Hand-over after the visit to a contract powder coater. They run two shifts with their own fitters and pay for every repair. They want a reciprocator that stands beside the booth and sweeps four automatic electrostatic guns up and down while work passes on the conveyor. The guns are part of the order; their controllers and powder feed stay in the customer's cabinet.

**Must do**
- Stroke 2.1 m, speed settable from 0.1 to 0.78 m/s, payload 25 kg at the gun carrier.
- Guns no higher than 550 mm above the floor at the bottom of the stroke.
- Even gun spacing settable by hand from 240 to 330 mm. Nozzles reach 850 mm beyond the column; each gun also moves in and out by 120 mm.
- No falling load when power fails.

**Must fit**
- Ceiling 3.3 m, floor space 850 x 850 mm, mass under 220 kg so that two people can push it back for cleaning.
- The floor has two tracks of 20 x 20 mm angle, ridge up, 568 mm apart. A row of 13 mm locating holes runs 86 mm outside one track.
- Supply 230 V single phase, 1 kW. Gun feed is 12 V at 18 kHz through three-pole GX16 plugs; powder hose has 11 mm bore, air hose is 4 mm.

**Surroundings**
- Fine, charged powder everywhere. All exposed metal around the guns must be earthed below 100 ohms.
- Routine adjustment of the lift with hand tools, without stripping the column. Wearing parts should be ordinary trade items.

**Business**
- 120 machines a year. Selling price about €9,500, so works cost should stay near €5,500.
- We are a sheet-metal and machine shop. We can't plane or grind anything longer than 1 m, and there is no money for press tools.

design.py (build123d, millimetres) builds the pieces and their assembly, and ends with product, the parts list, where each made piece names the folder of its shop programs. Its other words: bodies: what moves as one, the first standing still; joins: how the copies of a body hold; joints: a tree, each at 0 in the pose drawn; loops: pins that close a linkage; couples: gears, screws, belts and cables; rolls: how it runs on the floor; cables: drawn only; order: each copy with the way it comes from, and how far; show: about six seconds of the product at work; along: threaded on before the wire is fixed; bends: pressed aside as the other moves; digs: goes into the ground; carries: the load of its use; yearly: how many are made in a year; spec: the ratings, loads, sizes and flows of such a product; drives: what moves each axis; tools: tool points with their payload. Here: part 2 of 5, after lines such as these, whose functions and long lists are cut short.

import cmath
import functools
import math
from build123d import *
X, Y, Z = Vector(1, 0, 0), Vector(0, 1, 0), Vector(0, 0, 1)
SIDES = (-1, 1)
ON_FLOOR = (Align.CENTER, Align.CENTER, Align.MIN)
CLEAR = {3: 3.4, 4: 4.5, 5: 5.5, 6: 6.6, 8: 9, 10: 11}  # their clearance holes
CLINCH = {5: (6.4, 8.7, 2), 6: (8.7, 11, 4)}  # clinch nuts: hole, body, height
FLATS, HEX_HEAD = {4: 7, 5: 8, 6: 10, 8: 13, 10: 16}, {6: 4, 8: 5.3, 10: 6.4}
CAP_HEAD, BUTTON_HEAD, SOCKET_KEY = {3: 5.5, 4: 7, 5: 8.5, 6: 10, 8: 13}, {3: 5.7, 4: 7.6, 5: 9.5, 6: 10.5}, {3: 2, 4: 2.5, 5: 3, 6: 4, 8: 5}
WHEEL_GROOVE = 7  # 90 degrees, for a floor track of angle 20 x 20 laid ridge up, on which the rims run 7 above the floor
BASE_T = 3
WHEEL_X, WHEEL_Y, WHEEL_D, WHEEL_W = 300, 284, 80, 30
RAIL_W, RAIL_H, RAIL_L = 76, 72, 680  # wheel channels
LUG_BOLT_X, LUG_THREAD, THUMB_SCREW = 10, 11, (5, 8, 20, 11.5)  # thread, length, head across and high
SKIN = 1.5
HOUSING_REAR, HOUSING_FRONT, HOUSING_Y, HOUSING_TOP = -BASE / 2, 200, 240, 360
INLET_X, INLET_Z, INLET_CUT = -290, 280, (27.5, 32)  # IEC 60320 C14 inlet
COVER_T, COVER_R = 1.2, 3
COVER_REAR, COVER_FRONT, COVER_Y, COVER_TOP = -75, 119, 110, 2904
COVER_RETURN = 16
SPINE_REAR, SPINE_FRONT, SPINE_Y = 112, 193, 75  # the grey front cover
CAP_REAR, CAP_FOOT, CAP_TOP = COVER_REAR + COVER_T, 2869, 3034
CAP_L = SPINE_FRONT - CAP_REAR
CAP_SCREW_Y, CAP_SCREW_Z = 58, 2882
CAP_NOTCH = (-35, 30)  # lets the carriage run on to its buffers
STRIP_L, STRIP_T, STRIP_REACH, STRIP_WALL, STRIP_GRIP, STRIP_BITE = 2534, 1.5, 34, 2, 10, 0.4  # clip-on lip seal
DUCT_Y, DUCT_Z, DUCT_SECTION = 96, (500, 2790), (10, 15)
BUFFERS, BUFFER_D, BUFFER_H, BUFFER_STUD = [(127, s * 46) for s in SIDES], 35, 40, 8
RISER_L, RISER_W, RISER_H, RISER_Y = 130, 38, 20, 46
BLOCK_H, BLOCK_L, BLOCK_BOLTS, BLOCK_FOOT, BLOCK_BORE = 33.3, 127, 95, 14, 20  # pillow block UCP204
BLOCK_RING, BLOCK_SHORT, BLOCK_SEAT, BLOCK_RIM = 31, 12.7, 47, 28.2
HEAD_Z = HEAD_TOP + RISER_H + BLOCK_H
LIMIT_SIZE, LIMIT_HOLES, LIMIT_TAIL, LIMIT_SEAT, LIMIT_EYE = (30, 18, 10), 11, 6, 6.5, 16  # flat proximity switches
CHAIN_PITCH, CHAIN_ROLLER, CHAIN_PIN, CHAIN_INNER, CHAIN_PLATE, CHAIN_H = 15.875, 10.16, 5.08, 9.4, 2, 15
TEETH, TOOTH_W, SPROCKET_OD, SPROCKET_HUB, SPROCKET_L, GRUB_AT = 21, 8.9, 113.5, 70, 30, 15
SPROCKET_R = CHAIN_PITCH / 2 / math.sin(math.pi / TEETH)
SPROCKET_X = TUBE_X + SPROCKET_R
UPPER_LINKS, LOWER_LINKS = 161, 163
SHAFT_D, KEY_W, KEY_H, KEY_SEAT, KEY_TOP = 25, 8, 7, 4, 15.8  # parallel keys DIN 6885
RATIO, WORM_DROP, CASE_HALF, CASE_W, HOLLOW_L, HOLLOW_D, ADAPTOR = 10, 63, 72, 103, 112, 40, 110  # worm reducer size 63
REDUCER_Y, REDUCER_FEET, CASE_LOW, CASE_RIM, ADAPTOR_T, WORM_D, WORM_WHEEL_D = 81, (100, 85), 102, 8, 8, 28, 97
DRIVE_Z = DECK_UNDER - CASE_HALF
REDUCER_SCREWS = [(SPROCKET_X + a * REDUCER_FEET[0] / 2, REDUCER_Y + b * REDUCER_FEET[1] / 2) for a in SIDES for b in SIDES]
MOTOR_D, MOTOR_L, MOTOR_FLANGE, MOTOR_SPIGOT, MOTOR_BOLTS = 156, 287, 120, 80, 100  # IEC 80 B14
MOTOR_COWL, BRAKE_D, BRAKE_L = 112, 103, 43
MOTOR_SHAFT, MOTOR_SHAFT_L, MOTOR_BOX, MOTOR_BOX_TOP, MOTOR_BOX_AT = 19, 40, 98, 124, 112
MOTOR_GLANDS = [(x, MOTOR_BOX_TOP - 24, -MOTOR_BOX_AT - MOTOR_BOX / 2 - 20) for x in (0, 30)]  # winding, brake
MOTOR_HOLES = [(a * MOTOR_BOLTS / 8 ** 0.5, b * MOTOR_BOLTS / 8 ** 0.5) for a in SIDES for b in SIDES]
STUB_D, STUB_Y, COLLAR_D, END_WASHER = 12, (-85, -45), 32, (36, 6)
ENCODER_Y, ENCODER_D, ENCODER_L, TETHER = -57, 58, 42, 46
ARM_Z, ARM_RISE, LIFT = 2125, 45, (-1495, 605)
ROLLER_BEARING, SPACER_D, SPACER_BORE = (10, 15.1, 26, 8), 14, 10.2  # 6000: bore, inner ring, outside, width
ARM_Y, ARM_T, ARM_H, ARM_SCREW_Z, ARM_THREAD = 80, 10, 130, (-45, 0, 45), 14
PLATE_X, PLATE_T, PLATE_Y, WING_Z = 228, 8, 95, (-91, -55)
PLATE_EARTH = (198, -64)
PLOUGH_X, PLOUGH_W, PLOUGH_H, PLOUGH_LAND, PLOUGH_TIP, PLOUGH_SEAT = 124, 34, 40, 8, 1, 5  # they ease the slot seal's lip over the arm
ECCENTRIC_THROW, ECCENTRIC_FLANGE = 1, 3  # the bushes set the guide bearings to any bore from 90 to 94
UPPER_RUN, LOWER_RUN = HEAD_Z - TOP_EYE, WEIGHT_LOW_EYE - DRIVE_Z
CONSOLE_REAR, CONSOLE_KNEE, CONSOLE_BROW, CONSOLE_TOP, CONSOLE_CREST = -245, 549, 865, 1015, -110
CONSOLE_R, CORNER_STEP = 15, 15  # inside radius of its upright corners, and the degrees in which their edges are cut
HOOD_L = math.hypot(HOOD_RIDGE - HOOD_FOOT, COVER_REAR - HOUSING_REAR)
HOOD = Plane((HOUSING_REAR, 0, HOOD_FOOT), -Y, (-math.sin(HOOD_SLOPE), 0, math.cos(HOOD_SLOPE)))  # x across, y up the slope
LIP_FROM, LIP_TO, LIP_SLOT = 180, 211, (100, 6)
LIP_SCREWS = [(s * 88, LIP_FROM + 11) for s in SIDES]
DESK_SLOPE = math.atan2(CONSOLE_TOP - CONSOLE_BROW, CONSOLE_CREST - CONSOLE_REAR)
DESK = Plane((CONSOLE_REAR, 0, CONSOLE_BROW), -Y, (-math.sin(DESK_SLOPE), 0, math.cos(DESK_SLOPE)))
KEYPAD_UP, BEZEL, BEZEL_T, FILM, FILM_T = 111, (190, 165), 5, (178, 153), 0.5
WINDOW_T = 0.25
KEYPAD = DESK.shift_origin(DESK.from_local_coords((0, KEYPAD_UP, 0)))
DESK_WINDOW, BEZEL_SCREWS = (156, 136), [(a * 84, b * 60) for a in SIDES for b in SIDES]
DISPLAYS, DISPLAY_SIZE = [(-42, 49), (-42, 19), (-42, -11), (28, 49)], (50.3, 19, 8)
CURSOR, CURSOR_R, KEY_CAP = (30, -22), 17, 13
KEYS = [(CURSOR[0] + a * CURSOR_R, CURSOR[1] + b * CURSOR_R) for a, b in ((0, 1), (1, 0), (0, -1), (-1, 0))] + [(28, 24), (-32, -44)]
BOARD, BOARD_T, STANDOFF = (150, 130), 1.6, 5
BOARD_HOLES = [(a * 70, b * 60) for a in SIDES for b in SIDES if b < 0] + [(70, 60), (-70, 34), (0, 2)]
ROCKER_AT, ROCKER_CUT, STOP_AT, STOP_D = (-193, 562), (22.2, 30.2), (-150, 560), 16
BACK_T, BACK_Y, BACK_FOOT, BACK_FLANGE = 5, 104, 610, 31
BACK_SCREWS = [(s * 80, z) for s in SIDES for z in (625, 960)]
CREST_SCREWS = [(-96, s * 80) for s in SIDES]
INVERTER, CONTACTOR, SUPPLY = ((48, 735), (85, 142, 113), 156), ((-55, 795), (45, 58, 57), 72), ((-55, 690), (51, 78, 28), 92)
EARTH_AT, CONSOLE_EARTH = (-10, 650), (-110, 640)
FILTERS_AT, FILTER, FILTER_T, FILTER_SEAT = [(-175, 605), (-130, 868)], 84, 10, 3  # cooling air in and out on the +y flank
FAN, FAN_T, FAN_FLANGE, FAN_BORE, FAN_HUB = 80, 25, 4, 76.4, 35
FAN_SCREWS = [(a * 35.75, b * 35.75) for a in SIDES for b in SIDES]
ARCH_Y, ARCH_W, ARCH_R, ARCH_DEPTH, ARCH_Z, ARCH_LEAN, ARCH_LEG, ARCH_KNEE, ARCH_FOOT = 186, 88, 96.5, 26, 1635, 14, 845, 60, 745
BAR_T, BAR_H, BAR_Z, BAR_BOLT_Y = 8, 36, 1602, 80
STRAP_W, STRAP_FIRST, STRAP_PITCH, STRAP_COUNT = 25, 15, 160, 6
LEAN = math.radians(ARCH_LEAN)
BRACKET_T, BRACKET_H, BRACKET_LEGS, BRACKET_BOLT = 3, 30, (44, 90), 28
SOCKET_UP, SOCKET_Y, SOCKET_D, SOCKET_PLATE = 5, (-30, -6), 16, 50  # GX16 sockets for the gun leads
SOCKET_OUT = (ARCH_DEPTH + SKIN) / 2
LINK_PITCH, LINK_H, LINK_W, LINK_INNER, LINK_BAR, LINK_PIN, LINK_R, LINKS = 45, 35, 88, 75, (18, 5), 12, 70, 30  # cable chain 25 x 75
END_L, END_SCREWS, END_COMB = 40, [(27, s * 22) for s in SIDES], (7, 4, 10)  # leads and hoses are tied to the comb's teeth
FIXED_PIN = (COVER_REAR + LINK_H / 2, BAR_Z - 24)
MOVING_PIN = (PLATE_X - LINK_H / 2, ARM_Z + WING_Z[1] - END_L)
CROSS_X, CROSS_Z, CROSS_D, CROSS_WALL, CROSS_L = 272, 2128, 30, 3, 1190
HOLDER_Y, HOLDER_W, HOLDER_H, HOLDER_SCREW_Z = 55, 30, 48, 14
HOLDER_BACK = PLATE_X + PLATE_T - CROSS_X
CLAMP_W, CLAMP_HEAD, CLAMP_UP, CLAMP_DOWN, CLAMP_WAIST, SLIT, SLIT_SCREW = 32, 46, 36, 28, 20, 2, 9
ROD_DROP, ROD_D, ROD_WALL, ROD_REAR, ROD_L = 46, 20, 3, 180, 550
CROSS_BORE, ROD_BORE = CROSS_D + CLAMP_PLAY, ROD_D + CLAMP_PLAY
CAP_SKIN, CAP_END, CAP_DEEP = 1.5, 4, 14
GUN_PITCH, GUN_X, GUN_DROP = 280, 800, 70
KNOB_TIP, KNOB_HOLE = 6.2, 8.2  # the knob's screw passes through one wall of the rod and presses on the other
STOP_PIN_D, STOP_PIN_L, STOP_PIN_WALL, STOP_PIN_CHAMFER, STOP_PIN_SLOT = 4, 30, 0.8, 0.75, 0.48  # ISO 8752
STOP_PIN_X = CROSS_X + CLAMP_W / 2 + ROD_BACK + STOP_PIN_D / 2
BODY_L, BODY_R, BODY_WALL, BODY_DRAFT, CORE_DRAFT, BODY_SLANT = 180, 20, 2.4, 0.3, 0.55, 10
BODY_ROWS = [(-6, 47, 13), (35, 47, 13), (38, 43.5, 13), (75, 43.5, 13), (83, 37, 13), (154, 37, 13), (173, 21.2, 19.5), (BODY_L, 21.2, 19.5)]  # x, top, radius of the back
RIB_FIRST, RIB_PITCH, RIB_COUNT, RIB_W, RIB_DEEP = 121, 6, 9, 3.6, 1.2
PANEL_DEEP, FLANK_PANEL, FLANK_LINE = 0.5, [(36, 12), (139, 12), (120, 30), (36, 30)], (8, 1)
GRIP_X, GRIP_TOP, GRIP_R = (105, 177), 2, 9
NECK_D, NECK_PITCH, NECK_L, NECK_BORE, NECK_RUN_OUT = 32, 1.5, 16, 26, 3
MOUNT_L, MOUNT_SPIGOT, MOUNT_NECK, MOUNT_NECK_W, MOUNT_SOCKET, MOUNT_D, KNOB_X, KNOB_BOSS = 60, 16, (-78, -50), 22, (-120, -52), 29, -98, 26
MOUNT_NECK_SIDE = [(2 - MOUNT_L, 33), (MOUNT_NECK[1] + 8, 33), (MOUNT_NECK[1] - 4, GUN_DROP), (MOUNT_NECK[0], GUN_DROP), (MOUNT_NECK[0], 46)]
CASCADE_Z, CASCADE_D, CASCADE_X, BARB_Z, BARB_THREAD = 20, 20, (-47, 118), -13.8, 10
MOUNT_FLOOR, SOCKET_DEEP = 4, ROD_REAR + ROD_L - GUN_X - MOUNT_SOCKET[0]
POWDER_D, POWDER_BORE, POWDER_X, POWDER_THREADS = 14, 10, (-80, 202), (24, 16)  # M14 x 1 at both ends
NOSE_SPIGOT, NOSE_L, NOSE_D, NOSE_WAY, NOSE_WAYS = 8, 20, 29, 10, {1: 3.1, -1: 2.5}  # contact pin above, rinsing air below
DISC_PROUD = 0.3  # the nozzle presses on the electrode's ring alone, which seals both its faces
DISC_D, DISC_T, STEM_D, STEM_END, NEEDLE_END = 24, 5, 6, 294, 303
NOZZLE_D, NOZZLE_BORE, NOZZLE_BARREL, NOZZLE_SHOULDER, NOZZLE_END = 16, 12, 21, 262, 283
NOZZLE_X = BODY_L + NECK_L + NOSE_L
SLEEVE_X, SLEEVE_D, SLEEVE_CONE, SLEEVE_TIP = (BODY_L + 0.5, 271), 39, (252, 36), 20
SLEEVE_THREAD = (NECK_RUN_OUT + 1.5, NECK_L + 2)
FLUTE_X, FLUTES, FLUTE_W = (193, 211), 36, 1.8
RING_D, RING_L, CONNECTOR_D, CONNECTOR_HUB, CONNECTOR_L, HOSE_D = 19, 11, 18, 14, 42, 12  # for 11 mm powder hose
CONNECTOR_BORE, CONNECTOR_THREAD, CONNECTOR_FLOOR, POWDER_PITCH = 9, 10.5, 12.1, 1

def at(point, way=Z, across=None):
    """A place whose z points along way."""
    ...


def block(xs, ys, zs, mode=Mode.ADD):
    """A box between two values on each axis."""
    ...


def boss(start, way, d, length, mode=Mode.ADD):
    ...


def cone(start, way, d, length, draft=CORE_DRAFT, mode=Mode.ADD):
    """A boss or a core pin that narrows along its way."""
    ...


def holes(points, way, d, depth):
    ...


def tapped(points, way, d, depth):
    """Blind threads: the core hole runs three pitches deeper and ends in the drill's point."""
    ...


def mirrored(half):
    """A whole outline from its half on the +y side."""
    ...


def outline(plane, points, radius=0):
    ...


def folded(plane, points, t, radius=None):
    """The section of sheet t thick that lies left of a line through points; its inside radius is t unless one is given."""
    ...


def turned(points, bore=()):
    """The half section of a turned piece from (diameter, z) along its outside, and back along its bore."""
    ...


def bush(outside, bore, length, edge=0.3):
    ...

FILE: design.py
def cap_half(end):
    """The cap's front (1) or rear (-1) end and one side, with that end toward +x."""
    notch = [end * (x - CAP_REAR - CAP_L / 2) for x in (CAP_NOTCH[0], SPINE_REAR)]
    with BuildPart() as part:
        extrude(folded(Plane.XY, [(CAP_L / 2, COVER_T - SPINE_Y), (CAP_L / 2, SPINE_Y), (-CAP_L / 2, SPINE_Y)], COVER_T), CAP_TOP - COVER_T - CAP_FOOT, dir=Z)
        block(notch, (SPINE_Y - COVER_T, SPINE_Y), (0, CAP_NOTCH[1]), Mode.SUBTRACT)
        holes([(CAP_L / 2, s * CAP_SCREW_Y, CAP_SCREW_Z - CAP_FOOT) for s in SIDES], -X, CLEAR[6], COVER_T)
    return part.part


def make_cap_wall():
    return cap_half(1)


def make_cap_back():
    return cap_half(-1)


def make_cap_lid():
    with BuildPart() as part:
        with BuildSketch():
            RectangleRounded(CAP_L, 2 * SPINE_Y, 2 * COVER_T)
        extrude(amount=COVER_T)
    return part.part


# ---------------------------------------------------------------- console

def side_view(plane, up, out=0):
    """x and z of a point on the hood or the desk."""
    p = plane.from_local_coords((0, up, out))
    return p.X, p.Z


def console_corner(r, side):
    """Points at radius r round one of the console's upright corners, from its face to its flank."""
    centre = Vector(CONSOLE_REAR + SKIN + CONSOLE_R, side * (COVER_Y - SKIN - CONSOLE_R))
    return [centre + Vector(-r, 0).rotate(Axis.Z, -side * a) for a in range(0, 91, CORNER_STEP)]


def console_ends(x):
    """How low and how high the console's wall reaches, between its undercut and its desk."""
    (heel, low), back = side_view(HOOD, LIP_TO, 0.3), x - CONSOLE_REAR
    return CONSOLE_KNEE - back * (CONSOLE_KNEE - low) / (heel - CONSOLE_REAR), CONSOLE_BROW + back * math.tan(DESK_SLOPE)


def make_console_body():
    # A fan keeps filtered air in it, so that powder stays out. The sealant along its edges is left out
    outside = CONSOLE_R + SKIN
    with BuildPart() as corners:
        for s in SIDES:
            spokes = zip(*[console_corner(r, s) for r in (outside, CONSOLE_R - 2, outside + 2)])
            loft([Face(Wire.make_polygon([p + Z * console_ends(on.X)[k] for p, k in ((near, 0), (far, 0), (far, 1), (near, 1))])) for on, near, far in spokes], ruled=True)
        extrude(folded(Plane.XY, mirrored([(COVER_REAR, COVER_Y), (CONSOLE_REAR, COVER_Y)]), SKIN, CONSOLE_R), CONSOLE_TOP, dir=Z, mode=Mode.INTERSECT)
    with BuildPart() as part:
        block((CONSOLE_REAR, CONSOLE_REAR + SKIN), (outside - COVER_Y, COVER_Y - outside), (CONSOLE_KNEE, CONSOLE_BROW))
        add(corners.part)
        low, high = [(CONSOLE_REAR + outside, z) for z in console_ends(CONSOLE_REAR + outside)]
        flank = [low, side_view(HOOD, LIP_TO, 0.3), side_view(HOOD, HOOD_L, 0.3), (COVER_REAR, CONSOLE_TOP), (CONSOLE_CREST, CONSOLE_TOP), high]
        for s in SIDES:
            extrude(outline(Plane.XZ.offset(-s * COVER_Y), flank), SKIN, dir=Y * -s)
        for x, z in FILTERS_AT:
            holes([(x, COVER_Y, z)], -Y, FAN_BORE, SKIN)
            holes([(x + u, COVER_Y, z + v) for u, v in FAN_SCREWS], -Y, CLEAR[4], SKIN)
        with Locations((ROCKER_AT[0], -COVER_Y, ROCKER_AT[1])):
            Box(ROCKER_CUT[0], 2 * SKIN, ROCKER_CUT[1], mode=Mode.SUBTRACT)
        holes([(STOP_AT[0], -COVER_Y, STOP_AT[1])], Y, STOP_D + 0.2, SKIN)
        holes([(CONSOLE_EARTH[0], COVER_Y, CONSOLE_EARTH[1])], -Y, CLEAR[4], SKIN)
    return part.part


def trim_corners(start, rise):
    """Fits the end of a sloping plate into the console's corners. Its inner or outer face passes through start and rises by so much for each mm of x."""
    for s in SIDES:
        arc = console_corner(CONSOLE_R - 0.2, s)
        edge = arc + [Vector(arc[-1].X, s * COVER_Y), Vector(CONSOLE_REAR - SKIN, s * COVER_Y), Vector(CONSOLE_REAR - SKIN, arc[0].Y)]
        extrude(Face(Wire.make_polygon([p + Z * (start[1] + (p.X - start[0]) * rise) for p in edge])), 2 * SKIN, both=True, mode=Mode.SUBTRACT)


def make_console_top():
    with BuildPart() as part:
        extrude(folded(Plane.XZ, [(COVER_REAR, CONSOLE_TOP), (CONSOLE_CREST, CONSOLE_TOP), side_view(DESK, 1.5)], SKIN), COVER_Y - SKIN, both=True)
        trim_corners(side_view(DESK, 0), math.tan(DESK_SLOPE))
        with BuildSketch(KEYPAD):
            RectangleRounded(*DESK_WINDOW, 3)
        extrude(amount=-SKIN, mode=Mode.SUBTRACT)
        holes([KEYPAD.from_local_coords(p) for p in BEZEL_SCREWS], -KEYPAD.z_dir, CLEAR[4], SKIN)
        holes([(*p, CONSOLE_TOP) for p in CREST_SCREWS], -Z, CLEAR[6], SKIN)
    return part.part


def make_console_foot():
    heel, knee = side_view(HOOD, LIP_TO), (CONSOLE_REAR + 2.2, CONSOLE_KNEE - 0.2)
    rise = (heel[1] - knee[1]) / (heel[0] - knee[0])
    with BuildPart() as part:
        extrude(folded(Plane.XZ, [side_view(HOOD, LIP_FROM), heel, knee], SKIN), COVER_Y - SKIN, both=True)
        trim_corners(knee, rise)
        with BuildSketch(HOOD):
            with Locations((0, LIP_SCREWS[0][1] + 3)):
                SlotOverall(*LIP_SLOT)
        extrude(amount=SKIN, mode=Mode.SUBTRACT)
        holes([HOOD.from_local_coords(p) for p in LIP_SCREWS], HOOD.z_dir, CLEAR[6], SKIN)
    return part.part


def unit_screws():
    return [(y, z + s * spacing / 2) for (y, z), _, spacing in (INVERTER, CONTACTOR, SUPPLY) for s in SIDES]


def make_console_back():
    top = CONSOLE_TOP - SKIN
    with BuildPart() as part:
        extrude(folded(Plane.XZ, [(COVER_REAR, BACK_FOOT), (COVER_REAR, top), (COVER_REAR - BACK_FLANGE, top)], BACK_T), BACK_Y, both=True)
        holes([(COVER_REAR, *p) for p in BACK_SCREWS], -X, CLEAR[6], BACK_T)
        holes([(COVER_REAR, *p) for p in unit_screws() + [EARTH_AT]], -X, 4, BACK_T)
        holes([(*p, top) for p in CREST_SCREWS], -Z, 5, BACK_T)
    return part.part


def keypad_openings(play):
    with BuildSketch(mode=Mode.PRIVATE) as sketch:
        with Locations(*DISPLAYS):
            Rectangle(DISPLAY_SIZE[0] + play, DISPLAY_SIZE[1] + play)
        with Locations(*KEYS):
            Circle((KEY_CAP + 1) / 2)
    return sketch.sketch


def make_keypad_bezel():
    with BuildPart() as part:
        with BuildSketch():
            RectangleRounded(*BEZEL, 5)
        extrude(amount=BEZEL_T)
        extrude(keypad_openings(1), BEZEL_T, mode=Mode.SUBTRACT)
        holes([(*p, 0) for p in BEZEL_SCREWS], Z, 4, BEZEL_T)
        holes([(*p, 0) for p in BOARD_HOLES], Z, 3, BEZEL_T)
    return part.part


def make_keypad_film():
    with BuildPart() as part:
        with BuildSketch():
            RectangleRounded(*FILM, 3)
        extrude(amount=FILM_T)
        extrude(keypad_openings(-3), FILM_T, mode=Mode.SUBTRACT)
    return part.part


def make_keypad_window():
    """The membrane's clear top layer: it closes the displays' windows, and the keys are pressed through it."""
    with BuildPart() as part:
        with BuildSketch():
            RectangleRounded(*FILM, 3)
        extrude(amount=WINDOW_T)
    return part.part


def make_control_board():
    with BuildPart() as part:
        Box(*BOARD, BOARD_T, align=ON_FLOOR)
        holes([(*p, 0) for p in BOARD_HOLES], Z, 3.2, BOARD_T)
    return part.part


# ---------------------------------------------------------------- arches

def arch_line(r):
    """Points at radius r from the arch's centre: over the crown, down the leaning leg and round the knee."""
    out, down = Vector(-math.cos(LEAN), -math.sin(LEAN)), Vector(math.sin(LEAN), -math.cos(LEAN))
    knee, knee_r = out * (ARCH_R + ARCH_KNEE) + down * ARCH_LEG, ARCH_R + ARCH_KNEE - r
    return [Vector(r, 0), Vector(0, r), out * r, *(knee + Vector(knee_r, 0).rotate(Axis.Z, a) for a in (ARCH_LEAN, ARCH_LEAN / 2, 0)), Vector(knee.X + knee_r, ARCH_FOOT - ARCH_Z)]


def arch_band(depth):
    lines = [arch_line(r) for r in (ARCH_R, ARCH_R + depth)]
    with BuildSketch(Plane.XZ, mode=Mode.PRIVATE) as sketch:
        with BuildLine():
            for p in lines:
                ThreePointArc(*p[:3])
                Line(*p[2:4])
                ThreePointArc(*p[3:6])
                Line(*p[5:])
            for end in (0, -1):
                Line(lines[0][end], lines[1][end])
        make_face()
    return sketch.sketch


def make_arch_floor():
    half = ARCH_W / 2 - SKIN
    with BuildPart() as part:
        extrude(arch_band(SKIN), half, both=True)
        block((ARCH_R, ARCH_R + SKIN), (-half, half), (BAR_Z - BAR_H / 2 + 4 - ARCH_Z, 0))  # tongue, welded to the arch bar
    return part.part


def make_arch_cheek():
    with BuildPart() as part:
        extrude(arch_band(ARCH_DEPTH), SKIN / 2, both=True)
    return part.part


def make_arch_strap():
    with BuildPart() as part:
        Box(ARCH_W, STRAP_W, SKIN, align=ON_FLOOR)
    return part.part


def make_arch_bar():
    with BuildPart() as part:
        Box(BAR_T, 2 * ARCH_Y + ARCH_W, BAR_H, align=(Align.MAX, Align.CENTER, Align.CENTER))
        holes([(0, s * BAR_BOLT_Y, 0) for s in SIDES], -X, CLEAR[6], BAR_T)
        holes([(0, s * ARCH_Y + y, FIXED_PIN[1] + up - BAR_Z) for s in SIDES for up, y in END_SCREWS], -X, 5, BAR_T)
    return part.part


def make_arch_bracket():
    with BuildPart() as part:
        extrude(folded(Plane.XY, [(0, BRACKET_LEGS[1]), (0, 0), (BRACKET_LEGS[0], 0)], BRACKET_T), BRACKET_H / 2, both=True)
        holes([(BRACKET_BOLT, 0, 0)], Y, 8, BRACKET_T)
    return part.part


def make_socket_plate():
    """Lies across part of the arch's foot; the hoses pass beside it."""
    edge = SKIN - ARCH_W / 2
    with BuildPart() as part:
        block((-ARCH_DEPTH, -SKIN), (edge, edge + SOCKET_PLATE), (-SKIN / 2, SKIN / 2))
        holes([(-SOCKET_OUT, y, -SKIN) for y in SOCKET_Y], Z, SOCKET_D + 0.2, 2 * SKIN)
    return part.part


# ---------------------------------------------------------------- gun bars

def arm_screws():
    return [(s * (ARM_Y + ARM_T / 2), z) for s in SIDES for z in ARM_SCREW_Z]


def holder_screws():
    return [(a * HOLDER_Y, CROSS_Z - ARM_Z + b * HOLDER_SCREW_Z) for a in SIDES for b in SIDES]


def wing_screws():
    return [(s * ARCH_Y + y, MOVING_PIN[1] + up - ARM_Z) for s in SIDES for up, y in END_SCREWS]


def make_gun_plate():
    tip = ARCH_Y + LINK_W / 2
    half = [(PLATE_Y - 15, -ARM_H / 2), (PLATE_Y + 20, WING_Z[0]), (tip, WING_Z[0]), (tip, WING_Z[1]), (PLATE_Y, WING_Z[1]), (PLATE_Y, ARM_H / 2)]
    with BuildPart() as part:
        extrude(outline(Plane.YZ, half + [(-y, z) for y, z in half[::-1]], 3), PLATE_T, dir=X)
        for points, d in ((arm_screws(), CLEAR[5]), (holder_screws(), CLEAR[8]), (wing_screws(), 5), ([PLATE_EARTH], 4)):
            holes([(0, *p) for p in points], X, d, PLATE_T)
    return part.part


def clamp_screw_hole(entry, way, wide):
    """An M6 screw that draws a slit shut: clear up to the slit, tapped beyond it."""
    holes([entry], way, 6, wide)
    holes([entry], way, CLEAR[6], wide / 2)


def holder_outline():
    return outline(Plane.XY, mirrored([(HOLDER_BACK, HOLDER_H / 2), (CLAMP_UP, HOLDER_H / 2)]), 3)


def make_bar_holder():
    with BuildPart() as part:
        extrude(holder_outline(), HOLDER_W / 2, both=True)
        holes([(0, 0, -HOLDER_W / 2)], Z, CROSS_BORE, HOLDER_W)
        block((0, CLAMP_UP), (-SLIT / 2, SLIT / 2), (-HOLDER_W / 2, HOLDER_W / 2), Mode.SUBTRACT)
        clamp_screw_hole((CROSS_D / 2 + SLIT_SCREW, HOLDER_H / 2, 0), -Y, HOLDER_H)
        tapped([(HOLDER_BACK, s * HOLDER_SCREW_Z, 0) for s in SIDES], X, 8, 14)
    return part.part


def make_cross_bar():
    return bush(CROSS_D, CROSS_D - 2 * CROSS_WALL, CROSS_L, 0)


def rod_holes():
    """Place along the rod, diameter and depth from its +y side: for the stop pin, and for the gun's knob."""
    return [(STOP_PIN_X - ROD_REAR, STOP_PIN_D, ROD_D), (GUN_X + KNOB_X - ROD_REAR, KNOB_HOLE, ROD_D / 2)]


def make_gun_rod():
    with BuildPart() as part:
        add(bush(ROD_D, ROD_D - 2 * ROD_WALL, ROD_L, 0))
        for z, d, depth in rod_holes():
            holes([(0, ROD_D / 2, z)], -Y, d, depth)
    return part.part


def clamp_outline():
    side = [(CLAMP_W / 2, -ROD_DROP - CLAMP_DOWN), (CLAMP_W / 2, -CLAMP_WAIST - 8), (CLAMP_HEAD / 2, -CLAMP_WAIST), (CLAMP_HEAD / 2, CLAMP_UP)]
    with BuildSketch(Plane.XZ, mode=Mode.PRIVATE) as sketch:
        Polygon(*side, *[(-x, z) for x, z in side[::-1]], align=None)
        fillet(sketch.vertices().group_by(Axis.Y)[1], 10)
    return sketch.sketch


def make_cross_clamp():
    """The cross bar runs through it along y, the gun rod below along x."""
    low, half = -ROD_DROP - CLAMP_DOWN, CLAMP_W / 2
    with BuildPart() as part:
        extrude(clamp_outline(), half, both=True)
        holes([(0, -half, 0)], Y, CROSS_BORE, CLAMP_W)
        holes([(-half, 0, -ROD_DROP)], X, ROD_BORE, CLAMP_W)
        block((-SLIT / 2, SLIT / 2), (-half, half), (0, CLAMP_UP), Mode.SUBTRACT)
        block((-half, half), (-SLIT / 2, SLIT / 2), (low, -ROD_DROP), Mode.SUBTRACT)
        clamp_screw_hole((-CLAMP_HEAD / 2, 0, CROSS_D / 2 + SLIT_SCREW), X, CLAMP_HEAD)
        clamp_screw_hole((0, half, -ROD_DROP - ROD_D / 2 - SLIT_SCREW), -Y, CLAMP_W)
    return part.part


# ---------------------------------------------------------------- gun

def gun_section(x, top, back, inset):
    """The round barrel and the narrower back above it, joined by flat flanks."""
    big, small, rise = BODY_R - inset, back - inset, top - back
    lean = math.asin((big - small) / rise)
    low, high = [(r * math.cos(lean), z + r * math.sin(lean)) for r, z in ((big, 0), (small, rise))]
    with BuildSketch(Plane.YZ.offset(x), mode=Mode.PRIVATE) as sketch:
        with BuildLine():
            ThreePointArc((-low[0], low[1]), (0, -big), low)
            Line(low, high)
            ThreePointArc(high, (0, rise + small), (-high[0], high[1]))
            Line((-high[0], high[1]), (-low[0], low[1]))
        make_face()
    return sketch.sketch


GUN_JOINT = Plane((BODY_R * math.tan(math.radians(BODY_SLANT)), 0, 0), Y, X.rotate(Axis.Y, BODY_SLANT))  # where the body meets its mount


def core_inset(x):
    return BODY_WALL + x * math.tan(math.radians(CORE_DRAFT))


def body_sections(inset):
    return [gun_section(x, top, back, inset + x * math.tan(math.radians(BODY_DRAFT))) for x, top, back in BODY_ROWS]


@functools.cache
def gun_skin():
    with BuildPart() as panels:  # sunk in the flanks: the label's field, the line along the barrel and the grip
        with BuildSketch(Plane.XZ):
            Polygon(*FLANK_PANEL, align=None)
            with Locations((BODY_ROWS[0][0], FLANK_LINE[0])):
                Rectangle(BODY_ROWS[-2][0] - BODY_ROWS[0][0] - 2, FLANK_LINE[1], align=(Align.MIN, Align.CENTER))
            with Locations((GRIP_X[0], GRIP_TOP)):
                RectangleRounded(GRIP_X[1] - GRIP_X[0], 2 * BODY_R, GRIP_R, align=(Align.MIN, Align.MAX))
        extrude(amount=BODY_R + 1, both=True)
        loft(body_sections(PANEL_DEEP), ruled=True, mode=Mode.SUBTRACT)
    with BuildPart() as part:
        loft(body_sections(0), ruled=True)
        add(panels.part, mode=Mode.SUBTRACT)
        split(bisect_by=GUN_JOINT, keep=Keep.TOP)
        boss((BODY_L, 0, 0), X, NECK_D, NECK_L)
        for x in (RIB_FIRST + k * RIB_PITCH for k in range(RIB_COUNT)):  # grooves between the grip ribs
            r = BODY_R - x * math.tan(math.radians(BODY_DRAFT))
            groove = [(x - RIB_W / 2, r + 0.3), (x - RIB_W / 6, r - RIB_DEEP), (x + RIB_W / 6, r - RIB_DEEP), (x + RIB_W / 2, r + 0.3)]
            revolve(outline(Plane.XY.rotated((178, 0, 0)), groove), Axis.X, 184, mode=Mode.SUBTRACT)
    return part.part


@functools.cache
def gun_room(behind=0, beyond=0):
    """The body's hollow, which a core draws to the rear."""
    rows = [(BODY_ROWS[0][0] - behind, *BODY_ROWS[0][1:])] + [(x - 1.5, top, back) for x, top, back in BODY_ROWS[1:-1]] + [(BODY_L - 3, *BODY_ROWS[-1][1:])]
    with BuildPart() as part:
        loft([gun_section(x, top, back, core_inset(x)) for x, top, back in rows], ruled=True)
        with Locations(at((BODY_L - 3, 0, 0), X)):
            length = NECK_L + 3 + beyond
            Cone(NECK_BORE / 2 + 0.19, NECK_BORE / 2 - 0.01 * beyond, length, align=ON_FLOOR)
    return part.part


def make_gun_body():
    with BuildPart() as part:
        add(gun_skin())
        add(gun_room(), mode=Mode.SUBTRACT)
    return part.part


def mount_taper(rear, front, start=MOUNT_FLOOR - MOUNT_L):
    """The block's section from its floor to the tips of its ribs, inset by so much at each end."""
    with BuildPart(mode=Mode.PRIVATE) as part:
        loft([gun_section(x, *BODY_ROWS[0][1:], inset) for x, inset in ((start, rear), (MOUNT_SPIGOT, front))], ruled=True)
    return part.part


def mount_socket(mode=Mode.ADD):
    side = [(MOUNT_SOCKET[0], 0), (MOUNT_SOCKET[0], MOUNT_D / 2 - 0.7), (MOUNT_SOCKET[1] - 1, MOUNT_D / 2), (MOUNT_SOCKET[1] + 1, 0)]
    revolve(outline(Plane.XY.offset(GUN_DROP), side), Axis((0, 0, GUN_DROP), X), mode=mode)


@functools.cache
def mount_room():
    """The block's hollow with the way for the powder tube, which a core draws forward."""
    with BuildPart() as part:
        add(mount_taper(3.6, 2.9))
        boss((-MOUNT_L, 0, 0), X, POWDER_D + 0.4, MOUNT_FLOOR)
    return part.part


@functools.cache
def mount_pockets():
    """The socket's bore and the neck's hollow, which a core draws to the rear."""
    rear, half, (foot, head) = MOUNT_SOCKET[0], MOUNT_NECK_W / 2 - 2.5, [Vector(x, 0, z) for x, z in MOUNT_NECK_SIDE[1:3]]
    with BuildPart() as part:
        extrude(outline(Plane.YZ.offset(rear), [(-half, 37), (half, 37), (half, GUN_DROP - 5), (-half, GUN_DROP - 5)], 1.5), -rear, dir=X, taper=CORE_DRAFT)
        split(bisect_by=Plane(foot, Y, Y.cross(head - foot)).offset(-3.2), keep=Keep.BOTTOM)
        add(mount_taper(0.3, -0.6, -MOUNT_L), mode=Mode.SUBTRACT)
        mount_socket(Mode.SUBTRACT)
        cone((rear, 0, GUN_DROP), X, ROD_D, MOUNT_SOCKET[1] - rear - 3.5)
    return part.part


@functools.cache
def mount_moulding():
    """Rear block with the socket by which the gun hangs from its rod. Its ribs cradle the cascade, and reach on into the body to centre it."""
    floor = MOUNT_FLOOR - MOUNT_L
    with BuildPart() as ribs:
        with BuildSketch(Plane.YZ.offset(floor)):
            for z, angles, r in ((CASCADE_Z, (0, 90, 180), CASCADE_D / 2), (0, (210, 330), 12)):
                with Locations(*[Pos(0, z) * Rot(0, 0, a) * Pos(r, 0) for a in angles]):
                    Rectangle(20, 2.7, align=(Align.MIN, Align.CENTER))
        extrude(amount=MOUNT_SPIGOT - floor, taper=CORE_DRAFT)
        add(mount_taper(2.1, 2.8), mode=Mode.INTERSECT)
    with BuildPart() as part:
        extrude(gun_section(-MOUNT_L, *BODY_ROWS[0][1:], 0), MOUNT_L + MOUNT_SPIGOT, dir=X)
        fillet(part.faces().sort_by(Axis.X)[0].edges(), 1.5)
        split(bisect_by=GUN_JOINT, keep=Keep.BOTTOM)
        extrude(outline(Plane.XZ, MOUNT_NECK_SIDE, 3), MOUNT_NECK_W / 2, both=True, taper=1)
        mount_socket()
        cone((KNOB_X, 0, GUN_DROP), Y, 17, KNOB_BOSS, 1)
        add([mount_room(), mount_pockets()], mode=Mode.SUBTRACT)
        add(ribs.part)
        for z, d, hole in ((CASCADE_Z, 18, 10.4), (BARB_Z, 10, 4.1)):
            cone((floor, 0, z), X, d, CASCADE_X[0] - floor, 1)
            cone((CASCADE_X[0], 0, z), -X, hole, CASCADE_X[0] + MOUNT_L, mode=Mode.SUBTRACT)
        cone((KNOB_X, KNOB_BOSS, GUN_DROP), -Y, 6.7, KNOB_BOSS, mode=Mode.SUBTRACT)
    return part.part


def make_gun_mount():
    with BuildPart() as part:
        add(mount_moulding())
        holes([(MOUNT_SOCKET[0], 0, GUN_DROP)], X, ROD_D + 0.3, SOCKET_DEEP)
        cone((MOUNT_SOCKET[0] + SOCKET_DEEP, 0, GUN_DROP), X, ROD_D + 0.3, 1, 59, Mode.SUBTRACT)
        holes([(KNOB_X, 0, GUN_DROP)], Y, 8, KNOB_BOSS)
        holes([(-MOUNT_L, 0, CASCADE_Z)], X, 12, CASCADE_X[0] + MOUNT_L)  # M12 x 1.5 for the lead's gland
        holes([(-MOUNT_L, 0, BARB_Z)], X, 5, CASCADE_X[0] + MOUNT_L)  # M5 for the rinsing air's barb
    return part.part


def make_powder_tube():
    return bush(POWDER_D, POWDER_BORE, POWDER_X[1] - POWDER_X[0], 0.7)


def make_nose_piece():
    """Screwed on the powder tube, it draws body and mount together and carries the electrode holder."""
    spigot, thread, end = NECK_BORE - 0.1, POWDER_X[1] - BODY_L - NECK_L, NOSE_L - DISC_PROUD
    with BuildPart() as part:
        revolve(turned([(spigot - 1, -NOSE_SPIGOT), (spigot, 0.5 - NOSE_SPIGOT), (spigot, 0), (NOSE_D, 0), (NOSE_D, end)],
                       [(DISC_D + 0.1, end), (DISC_D + 0.1, NOSE_L - DISC_T), (POWDER_D - 1, NOSE_L - DISC_T), (POWDER_D - 1, thread + 1), (POWDER_D, thread + 1), (POWDER_D, -NOSE_SPIGOT)]), Axis.Z)
        for s, d in NOSE_WAYS.items():
            holes([(s * NOSE_WAY, 0, -NOSE_SPIGOT)], Z, d, NOSE_SPIGOT + NOSE_L - DISC_T)
    return part.part


def make_nozzle():
    shoulder, end = NOZZLE_SHOULDER - NOZZLE_X, NOZZLE_END - NOZZLE_X
    with BuildPart() as part:
        revolve(turned([(NOSE_D - 2, 0), (NOSE_D - 2, 5), (NOZZLE_BARREL, 8), (NOZZLE_BARREL, shoulder), (NOZZLE_D, shoulder), (NOZZLE_D, end - 4), (NOZZLE_D - 2, end)],
                       [(NOZZLE_BORE, end), (NOZZLE_BORE, 1.5), (NOZZLE_BORE + 3, 0)]), Axis.Z)
    return part.part


@functools.cache
def sleeve_skin():
    band, end = [x - SLEEVE_X[0] for x in FLUTE_X], SLEEVE_X[1] - SLEEVE_X[0]
    with BuildPart() as part:
        revolve(turned([(SLEEVE_D, 0), (SLEEVE_D - 0.6, band[1]), (SLEEVE_CONE[1] + 0.8, band[1] + 0.5), (SLEEVE_CONE[1], SLEEVE_CONE[0] - SLEEVE_X[0]), (SLEEVE_TIP, end)]), Axis.Z)
        with PolarLocations(SLEEVE_D / 2, FLUTES), Locations((0, 0, band[0])):
            Cone(FLUTE_W / 2 - 0.2, FLUTE_W / 2 + 0.2, band[1] - band[0] + 1, align=ON_FLOOR, mode=Mode.SUBTRACT)
    return part.part


@functools.cache
def sleeve_room():
    shoulder, end, knee = NOZZLE_SHOULDER - SLEEVE_X[0], SLEEVE_X[1] - SLEEVE_X[0], SLEEVE_CONE[0] - SLEEVE_X[0]
    with BuildPart() as part:
        revolve(turned([(NECK_D + 0.8, 0), (NECK_D + 0.4, SLEEVE_THREAD[0]), (NECK_D - NECK_PITCH, SLEEVE_THREAD[0]), (NOSE_D + 0.3, knee - 2), (NOZZLE_BARREL + 1, shoulder),
                        (NOZZLE_D + 0.4, shoulder), (NOZZLE_D + 0.2, end)]), Axis.Z)
    return part.part


def make_sleeve():
    with BuildPart() as part:
        add(sleeve_skin())
        add(sleeve_room(), mode=Mode.SUBTRACT)
        holes([(0, 0, 0)], Z, NECK_D - NECK_PITCH, SLEEVE_THREAD[1] + 2 * NECK_PITCH)
        holes([(0, 0, 0)], Z, NECK_D, SLEEVE_THREAD[1])
    return part.part


def make_ring_nut():
    return bush(RING_D, POWDER_D, RING_L, 0.7)


def make_hose_connector():
    barbs = [p for z in range(CONNECTOR_HUB + 4, CONNECTOR_L, 8) for p in ((HOSE_D, z - 1), (HOSE_D + 1.5, z))]
    with BuildPart() as part:
        revolve(turned([(CONNECTOR_D, 0), (CONNECTOR_D, CONNECTOR_HUB - 1), (CONNECTOR_D - 2, CONNECTOR_HUB), (HOSE_D, CONNECTOR_HUB), *barbs, (HOSE_D, CONNECTOR_L)],
                       [(CONNECTOR_BORE, CONNECTOR_L), (CONNECTOR_BORE, CONNECTOR_FLOOR), (POWDER_D - 1, CONNECTOR_FLOOR), (POWDER_D - 1, CONNECTOR_THREAD), (POWDER_D, CONNECTOR_THREAD), (POWDER_D, 0)]), Axis.Z)
    return part.part


# ---------------------------------------------------------------- standard parts

def hexagon(flats, z, high, mode=Mode.ADD):
    with BuildSketch(Plane.XY.offset(z), mode=Mode.PRIVATE) as sketch:
        RegularPolygon(flats / 2, 6, major_radius=False)
    extrude(sketch.sketch, high, mode=mode)


def shank(d, length, top=0):
    return [(0.8 * d, -length), (d, 0.1 * d - length), (d, top)]


@functools.cache
def make_cap_screw(d, length):
    with BuildPart() as part:
        revolve(turned(shank(d, length) + [(CAP_HEAD[d], 0), (CAP_HEAD[d], 0.9 * d), (CAP_HEAD[d] - 0.2 * d, d)]), Axis.Z)
        hexagon(SOCKET_KEY[d] + 1, 0.45 * d, d, Mode.SUBTRACT)
    return part.part


@functools.cache
def make_button_screw(d, length):
    head = BUTTON_HEAD[d]
    with BuildPart() as part:
        revolve(turned(shank(d, length) + [(head, 0), (head, 0.55 * d)]), Axis.Z)
        fillet(part.edges().sort_by(Axis.Z)[-1], 0.47 * d)
        hexagon(SOCKET_KEY[d], 0.2 * d, d, Mode.SUBTRACT)
    return part.part


def make_flange_bolt(d, length):
    with BuildPart() as part:
        revolve(turned(shank(d, length) + [(2.25 * d, 0), (2.25 * d, 0.15 * d), (FLATS[d] - 1, 0.3 * d)]), Axis.Z)
        hexagon(FLATS[d], 0, d)
    return part.part


@functools.cache
def make_hex_bolt(d, length):
    with BuildPart() as part:
        revolve(turned(shank(d, length)), Axis.Z)
        hexagon(FLATS[d], 0, HEX_HEAD[d])
    return part.part

@functools.cache
def make_set_screw(d, length):
    with BuildPart() as part:
        revolve(turned(shank(d, length)), Axis.Z)
        hexagon(d / 2, -min(d, length / 2), d, Mode.SUBTRACT)
    return part.part


@functools.cache
def make_nut(d, high, nylon=0):
    with BuildPart() as part:
        hexagon(FLATS[d], 0, high)
        if nylon:
            boss((0, 0, high), Z, FLATS[d] - 1, nylon)
        holes([(0, 0, 0)], Z, d, high + nylon)
    return part.part


@functools.cache
def make_washer(outside, bore, t):
    return bush(outside, bore, t, 0)


@functools.cache
def make_clinch_nut(d):
    hole, body, high = CLINCH[d]
    with BuildPart() as part:
        revolve(turned([(hole, -0.9), (hole, 0), (body, 0), (body, high)], [(d, high), (d, -0.9)]), Axis.Z)
    return part.part


@functools.cache
def make_inner_ring(bore, ring, outside, wide):
    return bush(ring, bore, wide, 0)


@functools.cache
def make_outer_ring(bore, ring, outside, wide):
    with BuildPart() as part:
        add(bush(outside, ring + 0.1, wide))
        holes([(0, 0, 0), (0, 0, wide - 0.3)], Z, outside - 4, 0.3)  # the seals lie a little deep
    return part.part


def make_key(length):
    """Lies as in its seat on the +x side of a shaft."""
    with BuildPart() as part:
        with BuildSketch(Plane.YZ.offset(SHAFT_D / 2 - KEY_SEAT)):
            SlotOverall(length, KEY_W, rotation=90)
        extrude(amount=KEY_H)
    return part.part


@functools.cache
def make_grommet(blind=False):
    with BuildPart() as part:
        revolve(turned([(19, -4.5), (21.4, -2), (21.4, -SKIN), (20, -SKIN), (20, 0), (25, 0), (25, 2)], [(13, 2), (13, -4.5)]), Axis.Z)
        if blind:
            boss((0, 0, 0), Z, 13, 2)
        fillet(part.edges().filter_by(GeomType.CIRCLE).group_by(SortBy.RADIUS)[-1], 0.8)
    return part.part


@functools.cache
def make_buffer():
    with BuildPart() as part:
        revolve(turned(shank(8, BUFFER_STUD) + [(BUFFER_D, 0), (BUFFER_D, BUFFER_H)]), Axis.Z)
        fillet(part.edges().sort_by(Axis.Z)[-1], 3)
    return part.part


@functools.cache
def make_eccentric_bush():
    """Its screw's hole lies on z; the bearing's seat is thrown toward +y."""
    wide = ROLLER_BEARING[3]
    with BuildPart() as part:
        with BuildSketch(Plane.XY.offset(wide)), Locations((0, ECCENTRIC_THROW)):
            RegularPolygon(FLATS[8] / 2, 6, major_radius=False)
        extrude(amount=ECCENTRIC_FLANGE)
        boss((0, ECCENTRIC_THROW, wide), -Z, ROLLER_BEARING[0], wide - 0.2)
        holes([(0, 0, 0)], Z, 6.2, wide + ECCENTRIC_FLANGE)
    return part.part


def make_thumb_screw():
    d, length, head, high = THUMB_SCREW
    with BuildPart() as part:
        revolve(turned(shank(d, length) + [(head / 2, 0), (head / 2, high - 4), (head, high - 4), (head, high)]), Axis.Z)
        with Locations((0, 0, high - 4)), PolarLocations(head / 2 + 0.2, 36):
            Cylinder(0.5, 4, align=ON_FLOOR, mode=Mode.SUBTRACT)
    return part.part


@functools.cache
def make_stop_pin():
    with BuildPart() as pin:
        with Locations((0, 0, -STOP_PIN_L / 2)):
            Cylinder(STOP_PIN_D / 2, STOP_PIN_L)
            chamfer(pin.edges().filter_by(GeomType.CIRCLE), STOP_PIN_CHAMFER, 0.5 * STOP_PIN_WALL)
            Cylinder(STOP_PIN_D / 2 - STOP_PIN_WALL, STOP_PIN_L, mode=Mode.SUBTRACT)
        with Locations((0, -STOP_PIN_D / 2, -STOP_PIN_L / 2)):
            Box(STOP_PIN_SLOT, STOP_PIN_D, STOP_PIN_L, mode=Mode.SUBTRACT)
    return pin.part


@functools.cache
def make_tube_cap(d):
    with BuildPart() as part:
        boss((0, 0, -CAP_END), Z, d + 2 * CAP_SKIN, CAP_END + CAP_DEEP)
        fillet(part.edges().sort_by(Axis.Z)[0], 2.5)
        holes([(0, 0, 0)], Z, 0.975 * d, CAP_DEEP)
    return part.part


@functools.cache
def make_track_wheel():
    half = WHEEL_W / 2
    with BuildPart() as part:
        rim = [(WHEEL_D, WHEEL_GROOVE), (WHEEL_D, half - 1), (WHEEL_D - 2, half), (62, half), (58, 6), (44, 6), (40, half)]
        revolve(turned([(d, -z) for d, z in rim[::-1]] + [(WHEEL_D - 2 * WHEEL_GROOVE, 0)] + rim, [(17.1, half), (17.1, -half)]), Axis.Z)
    return part.part


@functools.cache
def make_wheel_sleeve():
    half, collar = RAIL_W / 2 - BASE_T, WHEEL_W / 2 + 0.1
    with BuildPart() as part:
        revolve(turned([(20, -half), (20, -collar), (17, -collar), (17, collar), (20, collar), (20, half)], [(10.2, half), (10.2, -half)]), Axis.Z)
    return part.part


# ---------------------------------------------------------------- drive units

def make_motor_housing():
    front, back = -42, MOTOR_COWL - MOTOR_L
    with BuildPart() as part:
        with BuildSketch(Plane.XY.offset(back)):
            Circle(0.44 * MOTOR_D)
            with PolarLocations(0.45 * MOTOR_D, 36):
                Rectangle(0.1 * MOTOR_D, 2.8)
        extrude(amount=front - back)
        boss((0, 0, front), -Z, 0.96 * MOTOR_D, 18)
        boss((0, 0, front), Z, MOTOR_FLANGE, -front)
        boss((0, 0, 0), Z, MOTOR_SPIGOT, 3)
        holes([(*p, 0) for p in MOTOR_HOLES], -Z, 6, 12)
        for half, low in ((MOTOR_BOX / 2, 0.4 * MOTOR_D), (MOTOR_BOX / 2 + 2, MOTOR_BOX_TOP - 8)):  # terminal box and lid
            block((-half, half), (low, MOTOR_BOX_TOP), (-MOTOR_BOX_AT - half, half - MOTOR_BOX_AT))
        for gland, d in zip(MOTOR_GLANDS, (22, 18)):
            boss(gland, Z, d, 20)
        holes([(0, 0, back)], Z, MOTOR_SHAFT + 0.2, MOTOR_L)
    return part.part


def make_motor_cowl():
    with BuildPart() as part:
        boss((0, 0, -MOTOR_L), Z, MOTOR_D, MOTOR_COWL)
        fillet(part.edges().sort_by(Axis.Z)[0], 8)
        holes([(0, 0, 3 - MOTOR_L)], Z, MOTOR_D - 9, MOTOR_COWL)
        with BuildSketch(Plane.XY.offset(-MOTOR_L)):
            for r in (56, 47, 38, 29, 20):
                Circle(r + 2.8)
                Circle(r - 2.8, mode=Mode.SUBTRACT)
            with PolarLocations(0, 3):
                Rectangle(MOTOR_D, 6, mode=Mode.SUBTRACT)
        extrude(amount=3, mode=Mode.SUBTRACT)
    return part.part


def make_motor_brake():
    """On the rear end shield, under the cowl: springs close it, its coil opens it."""
    with BuildPart() as part:
        boss((0, 0, MOTOR_COWL - MOTOR_L), -Z, BRAKE_D, BRAKE_L)
        chamfer(part.edges().sort_by(Axis.Z)[0], 2)
        holes([(0, 0, MOTOR_COWL - MOTOR_L)], -Z, MOTOR_SHAFT + 0.2, BRAKE_L)
    return part.part


def make_motor_rotor():
    with BuildPart() as part:
        boss((0, 0, MOTOR_SHAFT_L), -Z, MOTOR_SHAFT, MOTOR_SHAFT_L + MOTOR_L - 16)
        chamfer(part.edges().sort_by(Axis.Z)[-1], 1)
        block((-3, 3), (0, MOTOR_SHAFT / 2 + 2.5), (5, MOTOR_SHAFT_L - 5))  # key
        boss((0, 0, 19 - MOTOR_L), Z, 31, 25)  # fan
        with Locations((0, 0, 31.5 - MOTOR_L)), PolarLocations(34, 7):
            Box(44, 3, 25)
    return part.part


def make_reducer_case():
    """Its origin lies on the output axis, which runs along y; the worm lies below and takes the motor at -x."""
    flange = (-ADAPTOR, 0, -WORM_DROP)
    with BuildPart() as part:
        extrude(outline(Plane.XZ, [(-CASE_HALF, -CASE_LOW), (CASE_HALF, -CASE_LOW), (CASE_HALF, CASE_HALF), (-CASE_HALF, CASE_HALF)], 10), CASE_W / 2, both=True)
        for s in SIDES:  # sunk flanks round the bearing covers, and cooling ribs on the end
            with BuildSketch(Plane.XZ.offset(s * CASE_W / 2)):
                with Locations((0, (CASE_HALF - CASE_LOW) / 2)):
                    RectangleRounded(2 * (CASE_HALF - CASE_RIM), CASE_HALF + CASE_LOW - 2 * CASE_RIM, 4)
                Circle(55, mode=Mode.SUBTRACT)
            extrude(amount=-s * 20, mode=Mode.SUBTRACT)
        with Locations((CASE_HALF, 0, 10)), GridLocations(0, 12, 1, 5):
            Box(16, 7, 80, mode=Mode.SUBTRACT)
        boss(flange, X, 70, ADAPTOR - CASE_HALF)
        boss(flange, X, MOTOR_FLANGE, ADAPTOR_T)
        holes([flange], X, MOTOR_SPIGOT + 0.05, 4)
        holes([(-ADAPTOR, y, z - WORM_DROP) for y, z in MOTOR_HOLES], X, CLEAR[6], ADAPTOR_T)
        holes([flange], X, WORM_D - 2.5, 5)
        holes([Vector(flange) + X * 4.9], X, WORM_D + 0.2, ADAPTOR + CASE_HALF - 14.9)
        holes([(0, -CASE_W / 2, 0)], Y, HOLLOW_D + 0.2, CASE_W)
        holes([(0, -15.1, 0)], Y, WORM_WHEEL_D + 6, 30.2)
        holes([(x - SPROCKET_X, y - REDUCER_Y, CASE_HALF) for x, y in REDUCER_SCREWS], -Z, 8.5, CASE_RIM)
    return part.part


def make_reducer_wheel():
    with BuildPart() as part:
        Cylinder(HOLLOW_D / 2, HOLLOW_L)
        Cylinder(WORM_WHEEL_D / 2, 30)
        Cylinder(SHAFT_D / 2, HOLLOW_L, mode=Mode.SUBTRACT)
        block((0, KEY_TOP), (-KEY_W / 2, KEY_W / 2), (-HOLLOW_L / 2, HOLLOW_L / 2), Mode.SUBTRACT)
    return part.part


def make_reducer_worm():
    """Placed as the motor is: its hollow end takes the motor's shaft."""
    with BuildPart() as part:
        boss((0, 0, 5), Z, WORM_D, ADAPTOR + CASE_HALF - 15.1)
        holes([(0, 0, 0)], Z, MOTOR_SHAFT + 0.02, MOTOR_SHAFT_L + 3)
        block((-3, 3), (0, MOTOR_SHAFT / 2 + 2.8), (0, MOTOR_SHAFT_L), Mode.SUBTRACT)
    return part.part


@functools.cache
def make_sprocket():
    """Teeth about z = 0 with a gap on +x, the hub toward -z, the keyway on +x."""
    seat, flank, half = 0.505 * CHAIN_ROLLER, 0.12 * CHAIN_ROLLER * (TEETH + 2), TOOTH_W / 2
    roller, way = Vector(SPROCKET_R, 0), Vector(-1, 0).rotate(Axis.Z, 45 / TEETH - 70)
    centre = roller + way * (seat + flank)
    gap = [roller + way * seat] + [centre - way.rotate(Axis.Z, a) * flank for a in (9, 18)]
    root, end = SPROCKET_OD - CHAIN_PITCH, half - SPROCKET_L
    with BuildPart() as part:
        revolve(turned([(SPROCKET_HUB, end), (SPROCKET_HUB, -half), (root, -half), (SPROCKET_OD, 2 - half), (SPROCKET_OD, half - 2), (root, half)], [(SHAFT_D, half), (SHAFT_D, end)]), Axis.Z)
        with BuildSketch(mode=Mode.PRIVATE) as cut:
            with BuildLine():
                other = [Vector(p.X, -p.Y) for p in gap]
                ThreePointArc(gap[0], roller - X * seat, other[0])
                ThreePointArc(*gap)
                ThreePointArc(*other)
                Polyline(gap[2], (SPROCKET_OD, 0), other[2])
            make_face()
        with BuildSketch():
            with PolarLocations(0, TEETH):
                add(cut.sketch)
        extrude(amount=half, both=True, mode=Mode.SUBTRACT)
        block((0, KEY_TOP), (-KEY_W / 2, KEY_W / 2), (end, half), Mode.SUBTRACT)
        for way in (X, Y):
            holes([(0, 0, -GRUB_AT)], way, 6, SPROCKET_HUB / 2)
    return part.part


def chain_pins(links, run):
    """A length that rises by run on the +x side of a sprocket at the origin, passes over it and falls on the other side."""
    past = [k - run / CHAIN_PITCH for k in range(links + 1)]
    wound = [min(max(p, 0), TEETH / 2) for p in past]
    return [Vector(SPROCKET_R, (p - w) * CHAIN_PITCH).rotate(Axis.Z, w * 360 / TEETH) for p, w in zip(past, wound)]


def make_roller_chain():
    """Two lengths, each with a connecting link at both ends, that carriage and counterweight close into a loop. The drive sprocket lies at the origin, the head sprocket on +y."""
    kinds = []
    for inside, d in ((CHAIN_INNER + 2 * CHAIN_PLATE + 0.2, CHAIN_PIN), (CHAIN_INNER, CHAIN_ROLLER)):
        with BuildPart() as link:
            with BuildSketch():
                SlotCenterToCenter(CHAIN_PITCH, CHAIN_H)
            extrude(amount=inside / 2 + CHAIN_PLATE, both=True)
            Box(3 * CHAIN_PITCH, CHAIN_H, inside, mode=Mode.SUBTRACT)
            with GridLocations(CHAIN_PITCH, 0, 2, 1):
                Cylinder(d / 2, inside)
                if d > CHAIN_PIN:
                    Cylinder(CHAIN_PIN / 2 + 0.05, 3 * inside, mode=Mode.SUBTRACT)
        kinds.append(link.part.solid())
    lengths = [p + Y * (HEAD_Z - DRIVE_Z) for p in chain_pins(UPPER_LINKS, UPPER_RUN)], [-p for p in chain_pins(LOWER_LINKS, LOWER_RUN)]
    return Part(Compound([kinds[k % 2].moved(at((a + b) / 2, Z, b - a)) for pins in lengths for k, (a, b) in enumerate(zip(pins, pins[1:]))]).wrapped)


@functools.cache
def make_pillow_block():
    """Housing with the outer ring; its origin lies on the shaft's axis, which runs along y."""
    hub = 65 - BLOCK_H
    with BuildPart() as part:
        with BuildSketch(Plane.XY.offset(-BLOCK_H)):
            RectangleRounded(BLOCK_L, RISER_W, 11)
            with GridLocations(BLOCK_BOLTS, 0, 2, 1):
                SlotOverall(18, 13, mode=Mode.SUBTRACT)
        extrude(amount=BLOCK_FOOT)
        with BuildSketch(Plane.XZ):
            Circle(hub)
            Polygon((-hub - 4, 7 - BLOCK_H), (hub + 4, 7 - BLOCK_H), (hub, 0), (-hub, 0), align=None)
        extrude(amount=13, both=True)
        boss((0, 0, 0), Z.rotate(Axis.Y, 40), 6, hub + 7)  # grease nipple
        holes([(0, -13, 0), (0, 8.5, 0)], Y, BLOCK_SEAT - 3, 4.5)
        holes([(0, -13, 0)], Y, BLOCK_RIM + 0.1, 26)
    return part.part


def block_grubs():
    return [at(way * (BLOCK_BORE / 2 + 3.99) + Z * (BLOCK_RING - 4.8), way) for way in (X.rotate(Axis.Z, 60 * s) for s in SIDES)]


@functools.cache
def make_pillow_block_ring():
    with BuildPart() as part:
        add(bush(BLOCK_RIM, BLOCK_BORE, BLOCK_RING, 0.6))
        with Locations(*block_grubs()):
            Cylinder(3, 10, mode=Mode.SUBTRACT)
    return part.part


def make_encoder():
    """Its tether lies on z = 0 and points to +y."""
    with BuildPart() as part:
        boss((0, 0, 1), Z, ENCODER_D, ENCODER_L)
        chamfer(part.edges().sort_by(Axis.Z)[-1], 2)
        with BuildSketch():
            Circle(ENCODER_D / 2 - 4)
            with Locations((0, TETHER / 2)):
                SlotCenterToCenter(TETHER, 14, rotation=90)
        extrude(amount=1)
        holes([(0, TETHER, 0)], Z, CLEAR[4], 1)
        boss((0, 0, ENCODER_L - 10), -X, 14, ENCODER_D / 2 + 14)  # gland
        holes([(0, 0, 0)], Z, STUB_D + 4.2, 32)
    return part.part


def make_encoder_shaft():
    with BuildPart() as part:
        revolve(turned([(26, -10), (26, -1), (STUB_D + 4, -1), (STUB_D + 4, 31.9)], [(STUB_D, 31.9), (STUB_D, -10)]), Axis.Z)
        block((0, 13), (-0.5, 0.5), (-10, -1), Mode.SUBTRACT)  # slit of the clamp ring
    return part.part


@functools.cache
def make_limit_switch():
    """The screws stand on the origin's line along x; the sensing face lies toward +y and looks along +z."""
    long, wide, thick = LIMIT_SIZE
    with BuildPart() as part:
        block((-wide / 2, wide / 2), (-LIMIT_TAIL, long - LIMIT_TAIL), (0, thick))
        chamfer(part.edges().filter_by(Axis.Z), 1)
        holes([(s * LIMIT_HOLES / 2, 0, 0) for s in SIDES], Z, CLEAR[3], thick)
        holes([(s * LIMIT_HOLES / 2, 0, LIMIT_SEAT) for s in SIDES], Z, 6, thick)
        holes([(0, LIMIT_EYE, thick)], -Z, 12, 0.2)
    return part.part


def make_slot_strip(side):
    """Clipped over the edge of the cover's return. Its lip leans forward to the front cover, and the ploughs swing it out over the carriage's arm."""
    low, edge, face = (HOUSING_TOP + COVER_TOP - STRIP_L) / 2, COVER_Y - COVER_RETURN, COVER_FRONT + STRIP_WALL
    root, shut = Vector(face, edge - STRIP_WALL), Vector(face + STRIP_REACH, SPINE_Y + 0.3)
    aside = Vector(face + (shut - root).length, ARM_Y + ARM_T + 0.1)
    rows = [(low, shut), (ARM_Z - ARM_H / 2 - PLOUGH_H, shut), (ARM_Z - ARM_H / 2 - PLOUGH_LAND, aside)]
    rows += [(2 * ARM_Z - z, tip) for z, tip in rows[:0:-1]] + [(low + STRIP_L, shut)]
    with BuildPart() as part:
        block((COVER_FRONT - COVER_T - STRIP_WALL, face), (root.Y, edge + STRIP_GRIP), (low, low + STRIP_L))
        block((COVER_FRONT - COVER_T + STRIP_BITE, COVER_FRONT - STRIP_BITE), (edge, COVER_Y), (low, low + STRIP_L), Mode.SUBTRACT)
        loft([outline(Plane.XY.offset(z), [(p.X, p.Y) for p in (root, tip, tip + Y * STRIP_T, root + Y * STRIP_T)]) for z, tip in rows], ruled=True)
        if side < 0:
            mirror(about=Plane.XZ, mode=Mode.REPLACE)
    return part.part


def make_cable_duct():
    with BuildPart() as part:
        with BuildSketch():
            Rectangle(*DUCT_SECTION)
            Rectangle(DUCT_SECTION[0] - 2, DUCT_SECTION[1] - 2, mode=Mode.SUBTRACT)
        extrude(amount=DUCT_Z[1] - DUCT_Z[0])
    return part.part


# ---------------------------------------------------------------- electrical units

def make_mains_inlet():
    wide, high = INLET_CUT
    with BuildPart() as part:
        block((-15.5, 15.5), (-18, 18), (0, 3))
        fillet(part.edges().filter_by(Axis.Z), 2)
        block((0.2 - wide / 2, wide / 2 - 0.2), (0.2 - high / 2, high / 2 - 0.2), (-24, 0))
        extrude(outline(Plane.XY.offset(3), [(-12.3, -3.3), (12.3, -3.3), (12.3, 8.3), (7.3, 13.3), (-7.3, 13.3), (-12.3, 8.3)]), 16.5, dir=-Z, mode=Mode.SUBTRACT)
        with Locations((-7, 3), (7, 3), (0, 7)):
            with Locations((0, 0, -6)):
                Box(2, 4, 15)
            with Locations((0, 0, -28)):
                Box(0.8, 6.3, 8)
        for s in SIDES:  # snaps
            extrude(outline(Plane.XZ, [(s * (wide / 2 - 0.5), -SKIN - 0.1), (s * (wide / 2 + 0.7), -SKIN - 0.1), (s * (wide / 2 - 0.5), -SKIN - 7)]), 4, both=True)
        block((-12, 12), (-14, -6), (2.5, 3), Mode.SUBTRACT)  # fuse drawer
    return part.part


def make_mains_switch():
    wide, long = ROCKER_CUT
    with BuildPart() as part:
        block((-16, 16), (-12.5, 12.5), (0, 2.2))
        fillet(part.edges().filter_by(Axis.Z), 1)
        block((0.15 - long / 2, long / 2 - 0.15), (0.15 - wide / 2, wide / 2 - 0.15), (-17, 0))
        for s in SIDES:  # snaps
            extrude(outline(Plane.XZ, [(s * (long / 2 - 0.2), -SKIN - 0.05), (s * (long / 2 + 0.55), -SKIN - 0.05), (s * (long / 2 - 0.2), -11)]), 5, both=True)
        block((-14, 14), (-10.25, 10.25), (-5.7, 3), Mode.SUBTRACT)
        holes([(0, -10.7, 1.1)], Y, 1.3, 21.4)
        with Locations((5, 0, -21.5)), GridLocations(10, 11, 2, 2):
            Box(0.8, 6.3, 9)
    return part.part


def make_mains_rocker():
    with BuildPart() as part:
        with BuildSketch(Plane.XZ):
            Circle(13.8)
            Polygon((0, 1.4), (14, 3.4), (14, -2), (-14, -2), (-14, 3.4), align=None, mode=Mode.INTERSECT)
        extrude(amount=10.1, both=True)
        boss((0, -10.65, 0), Y, 1.2, 21.3)
    return part.part
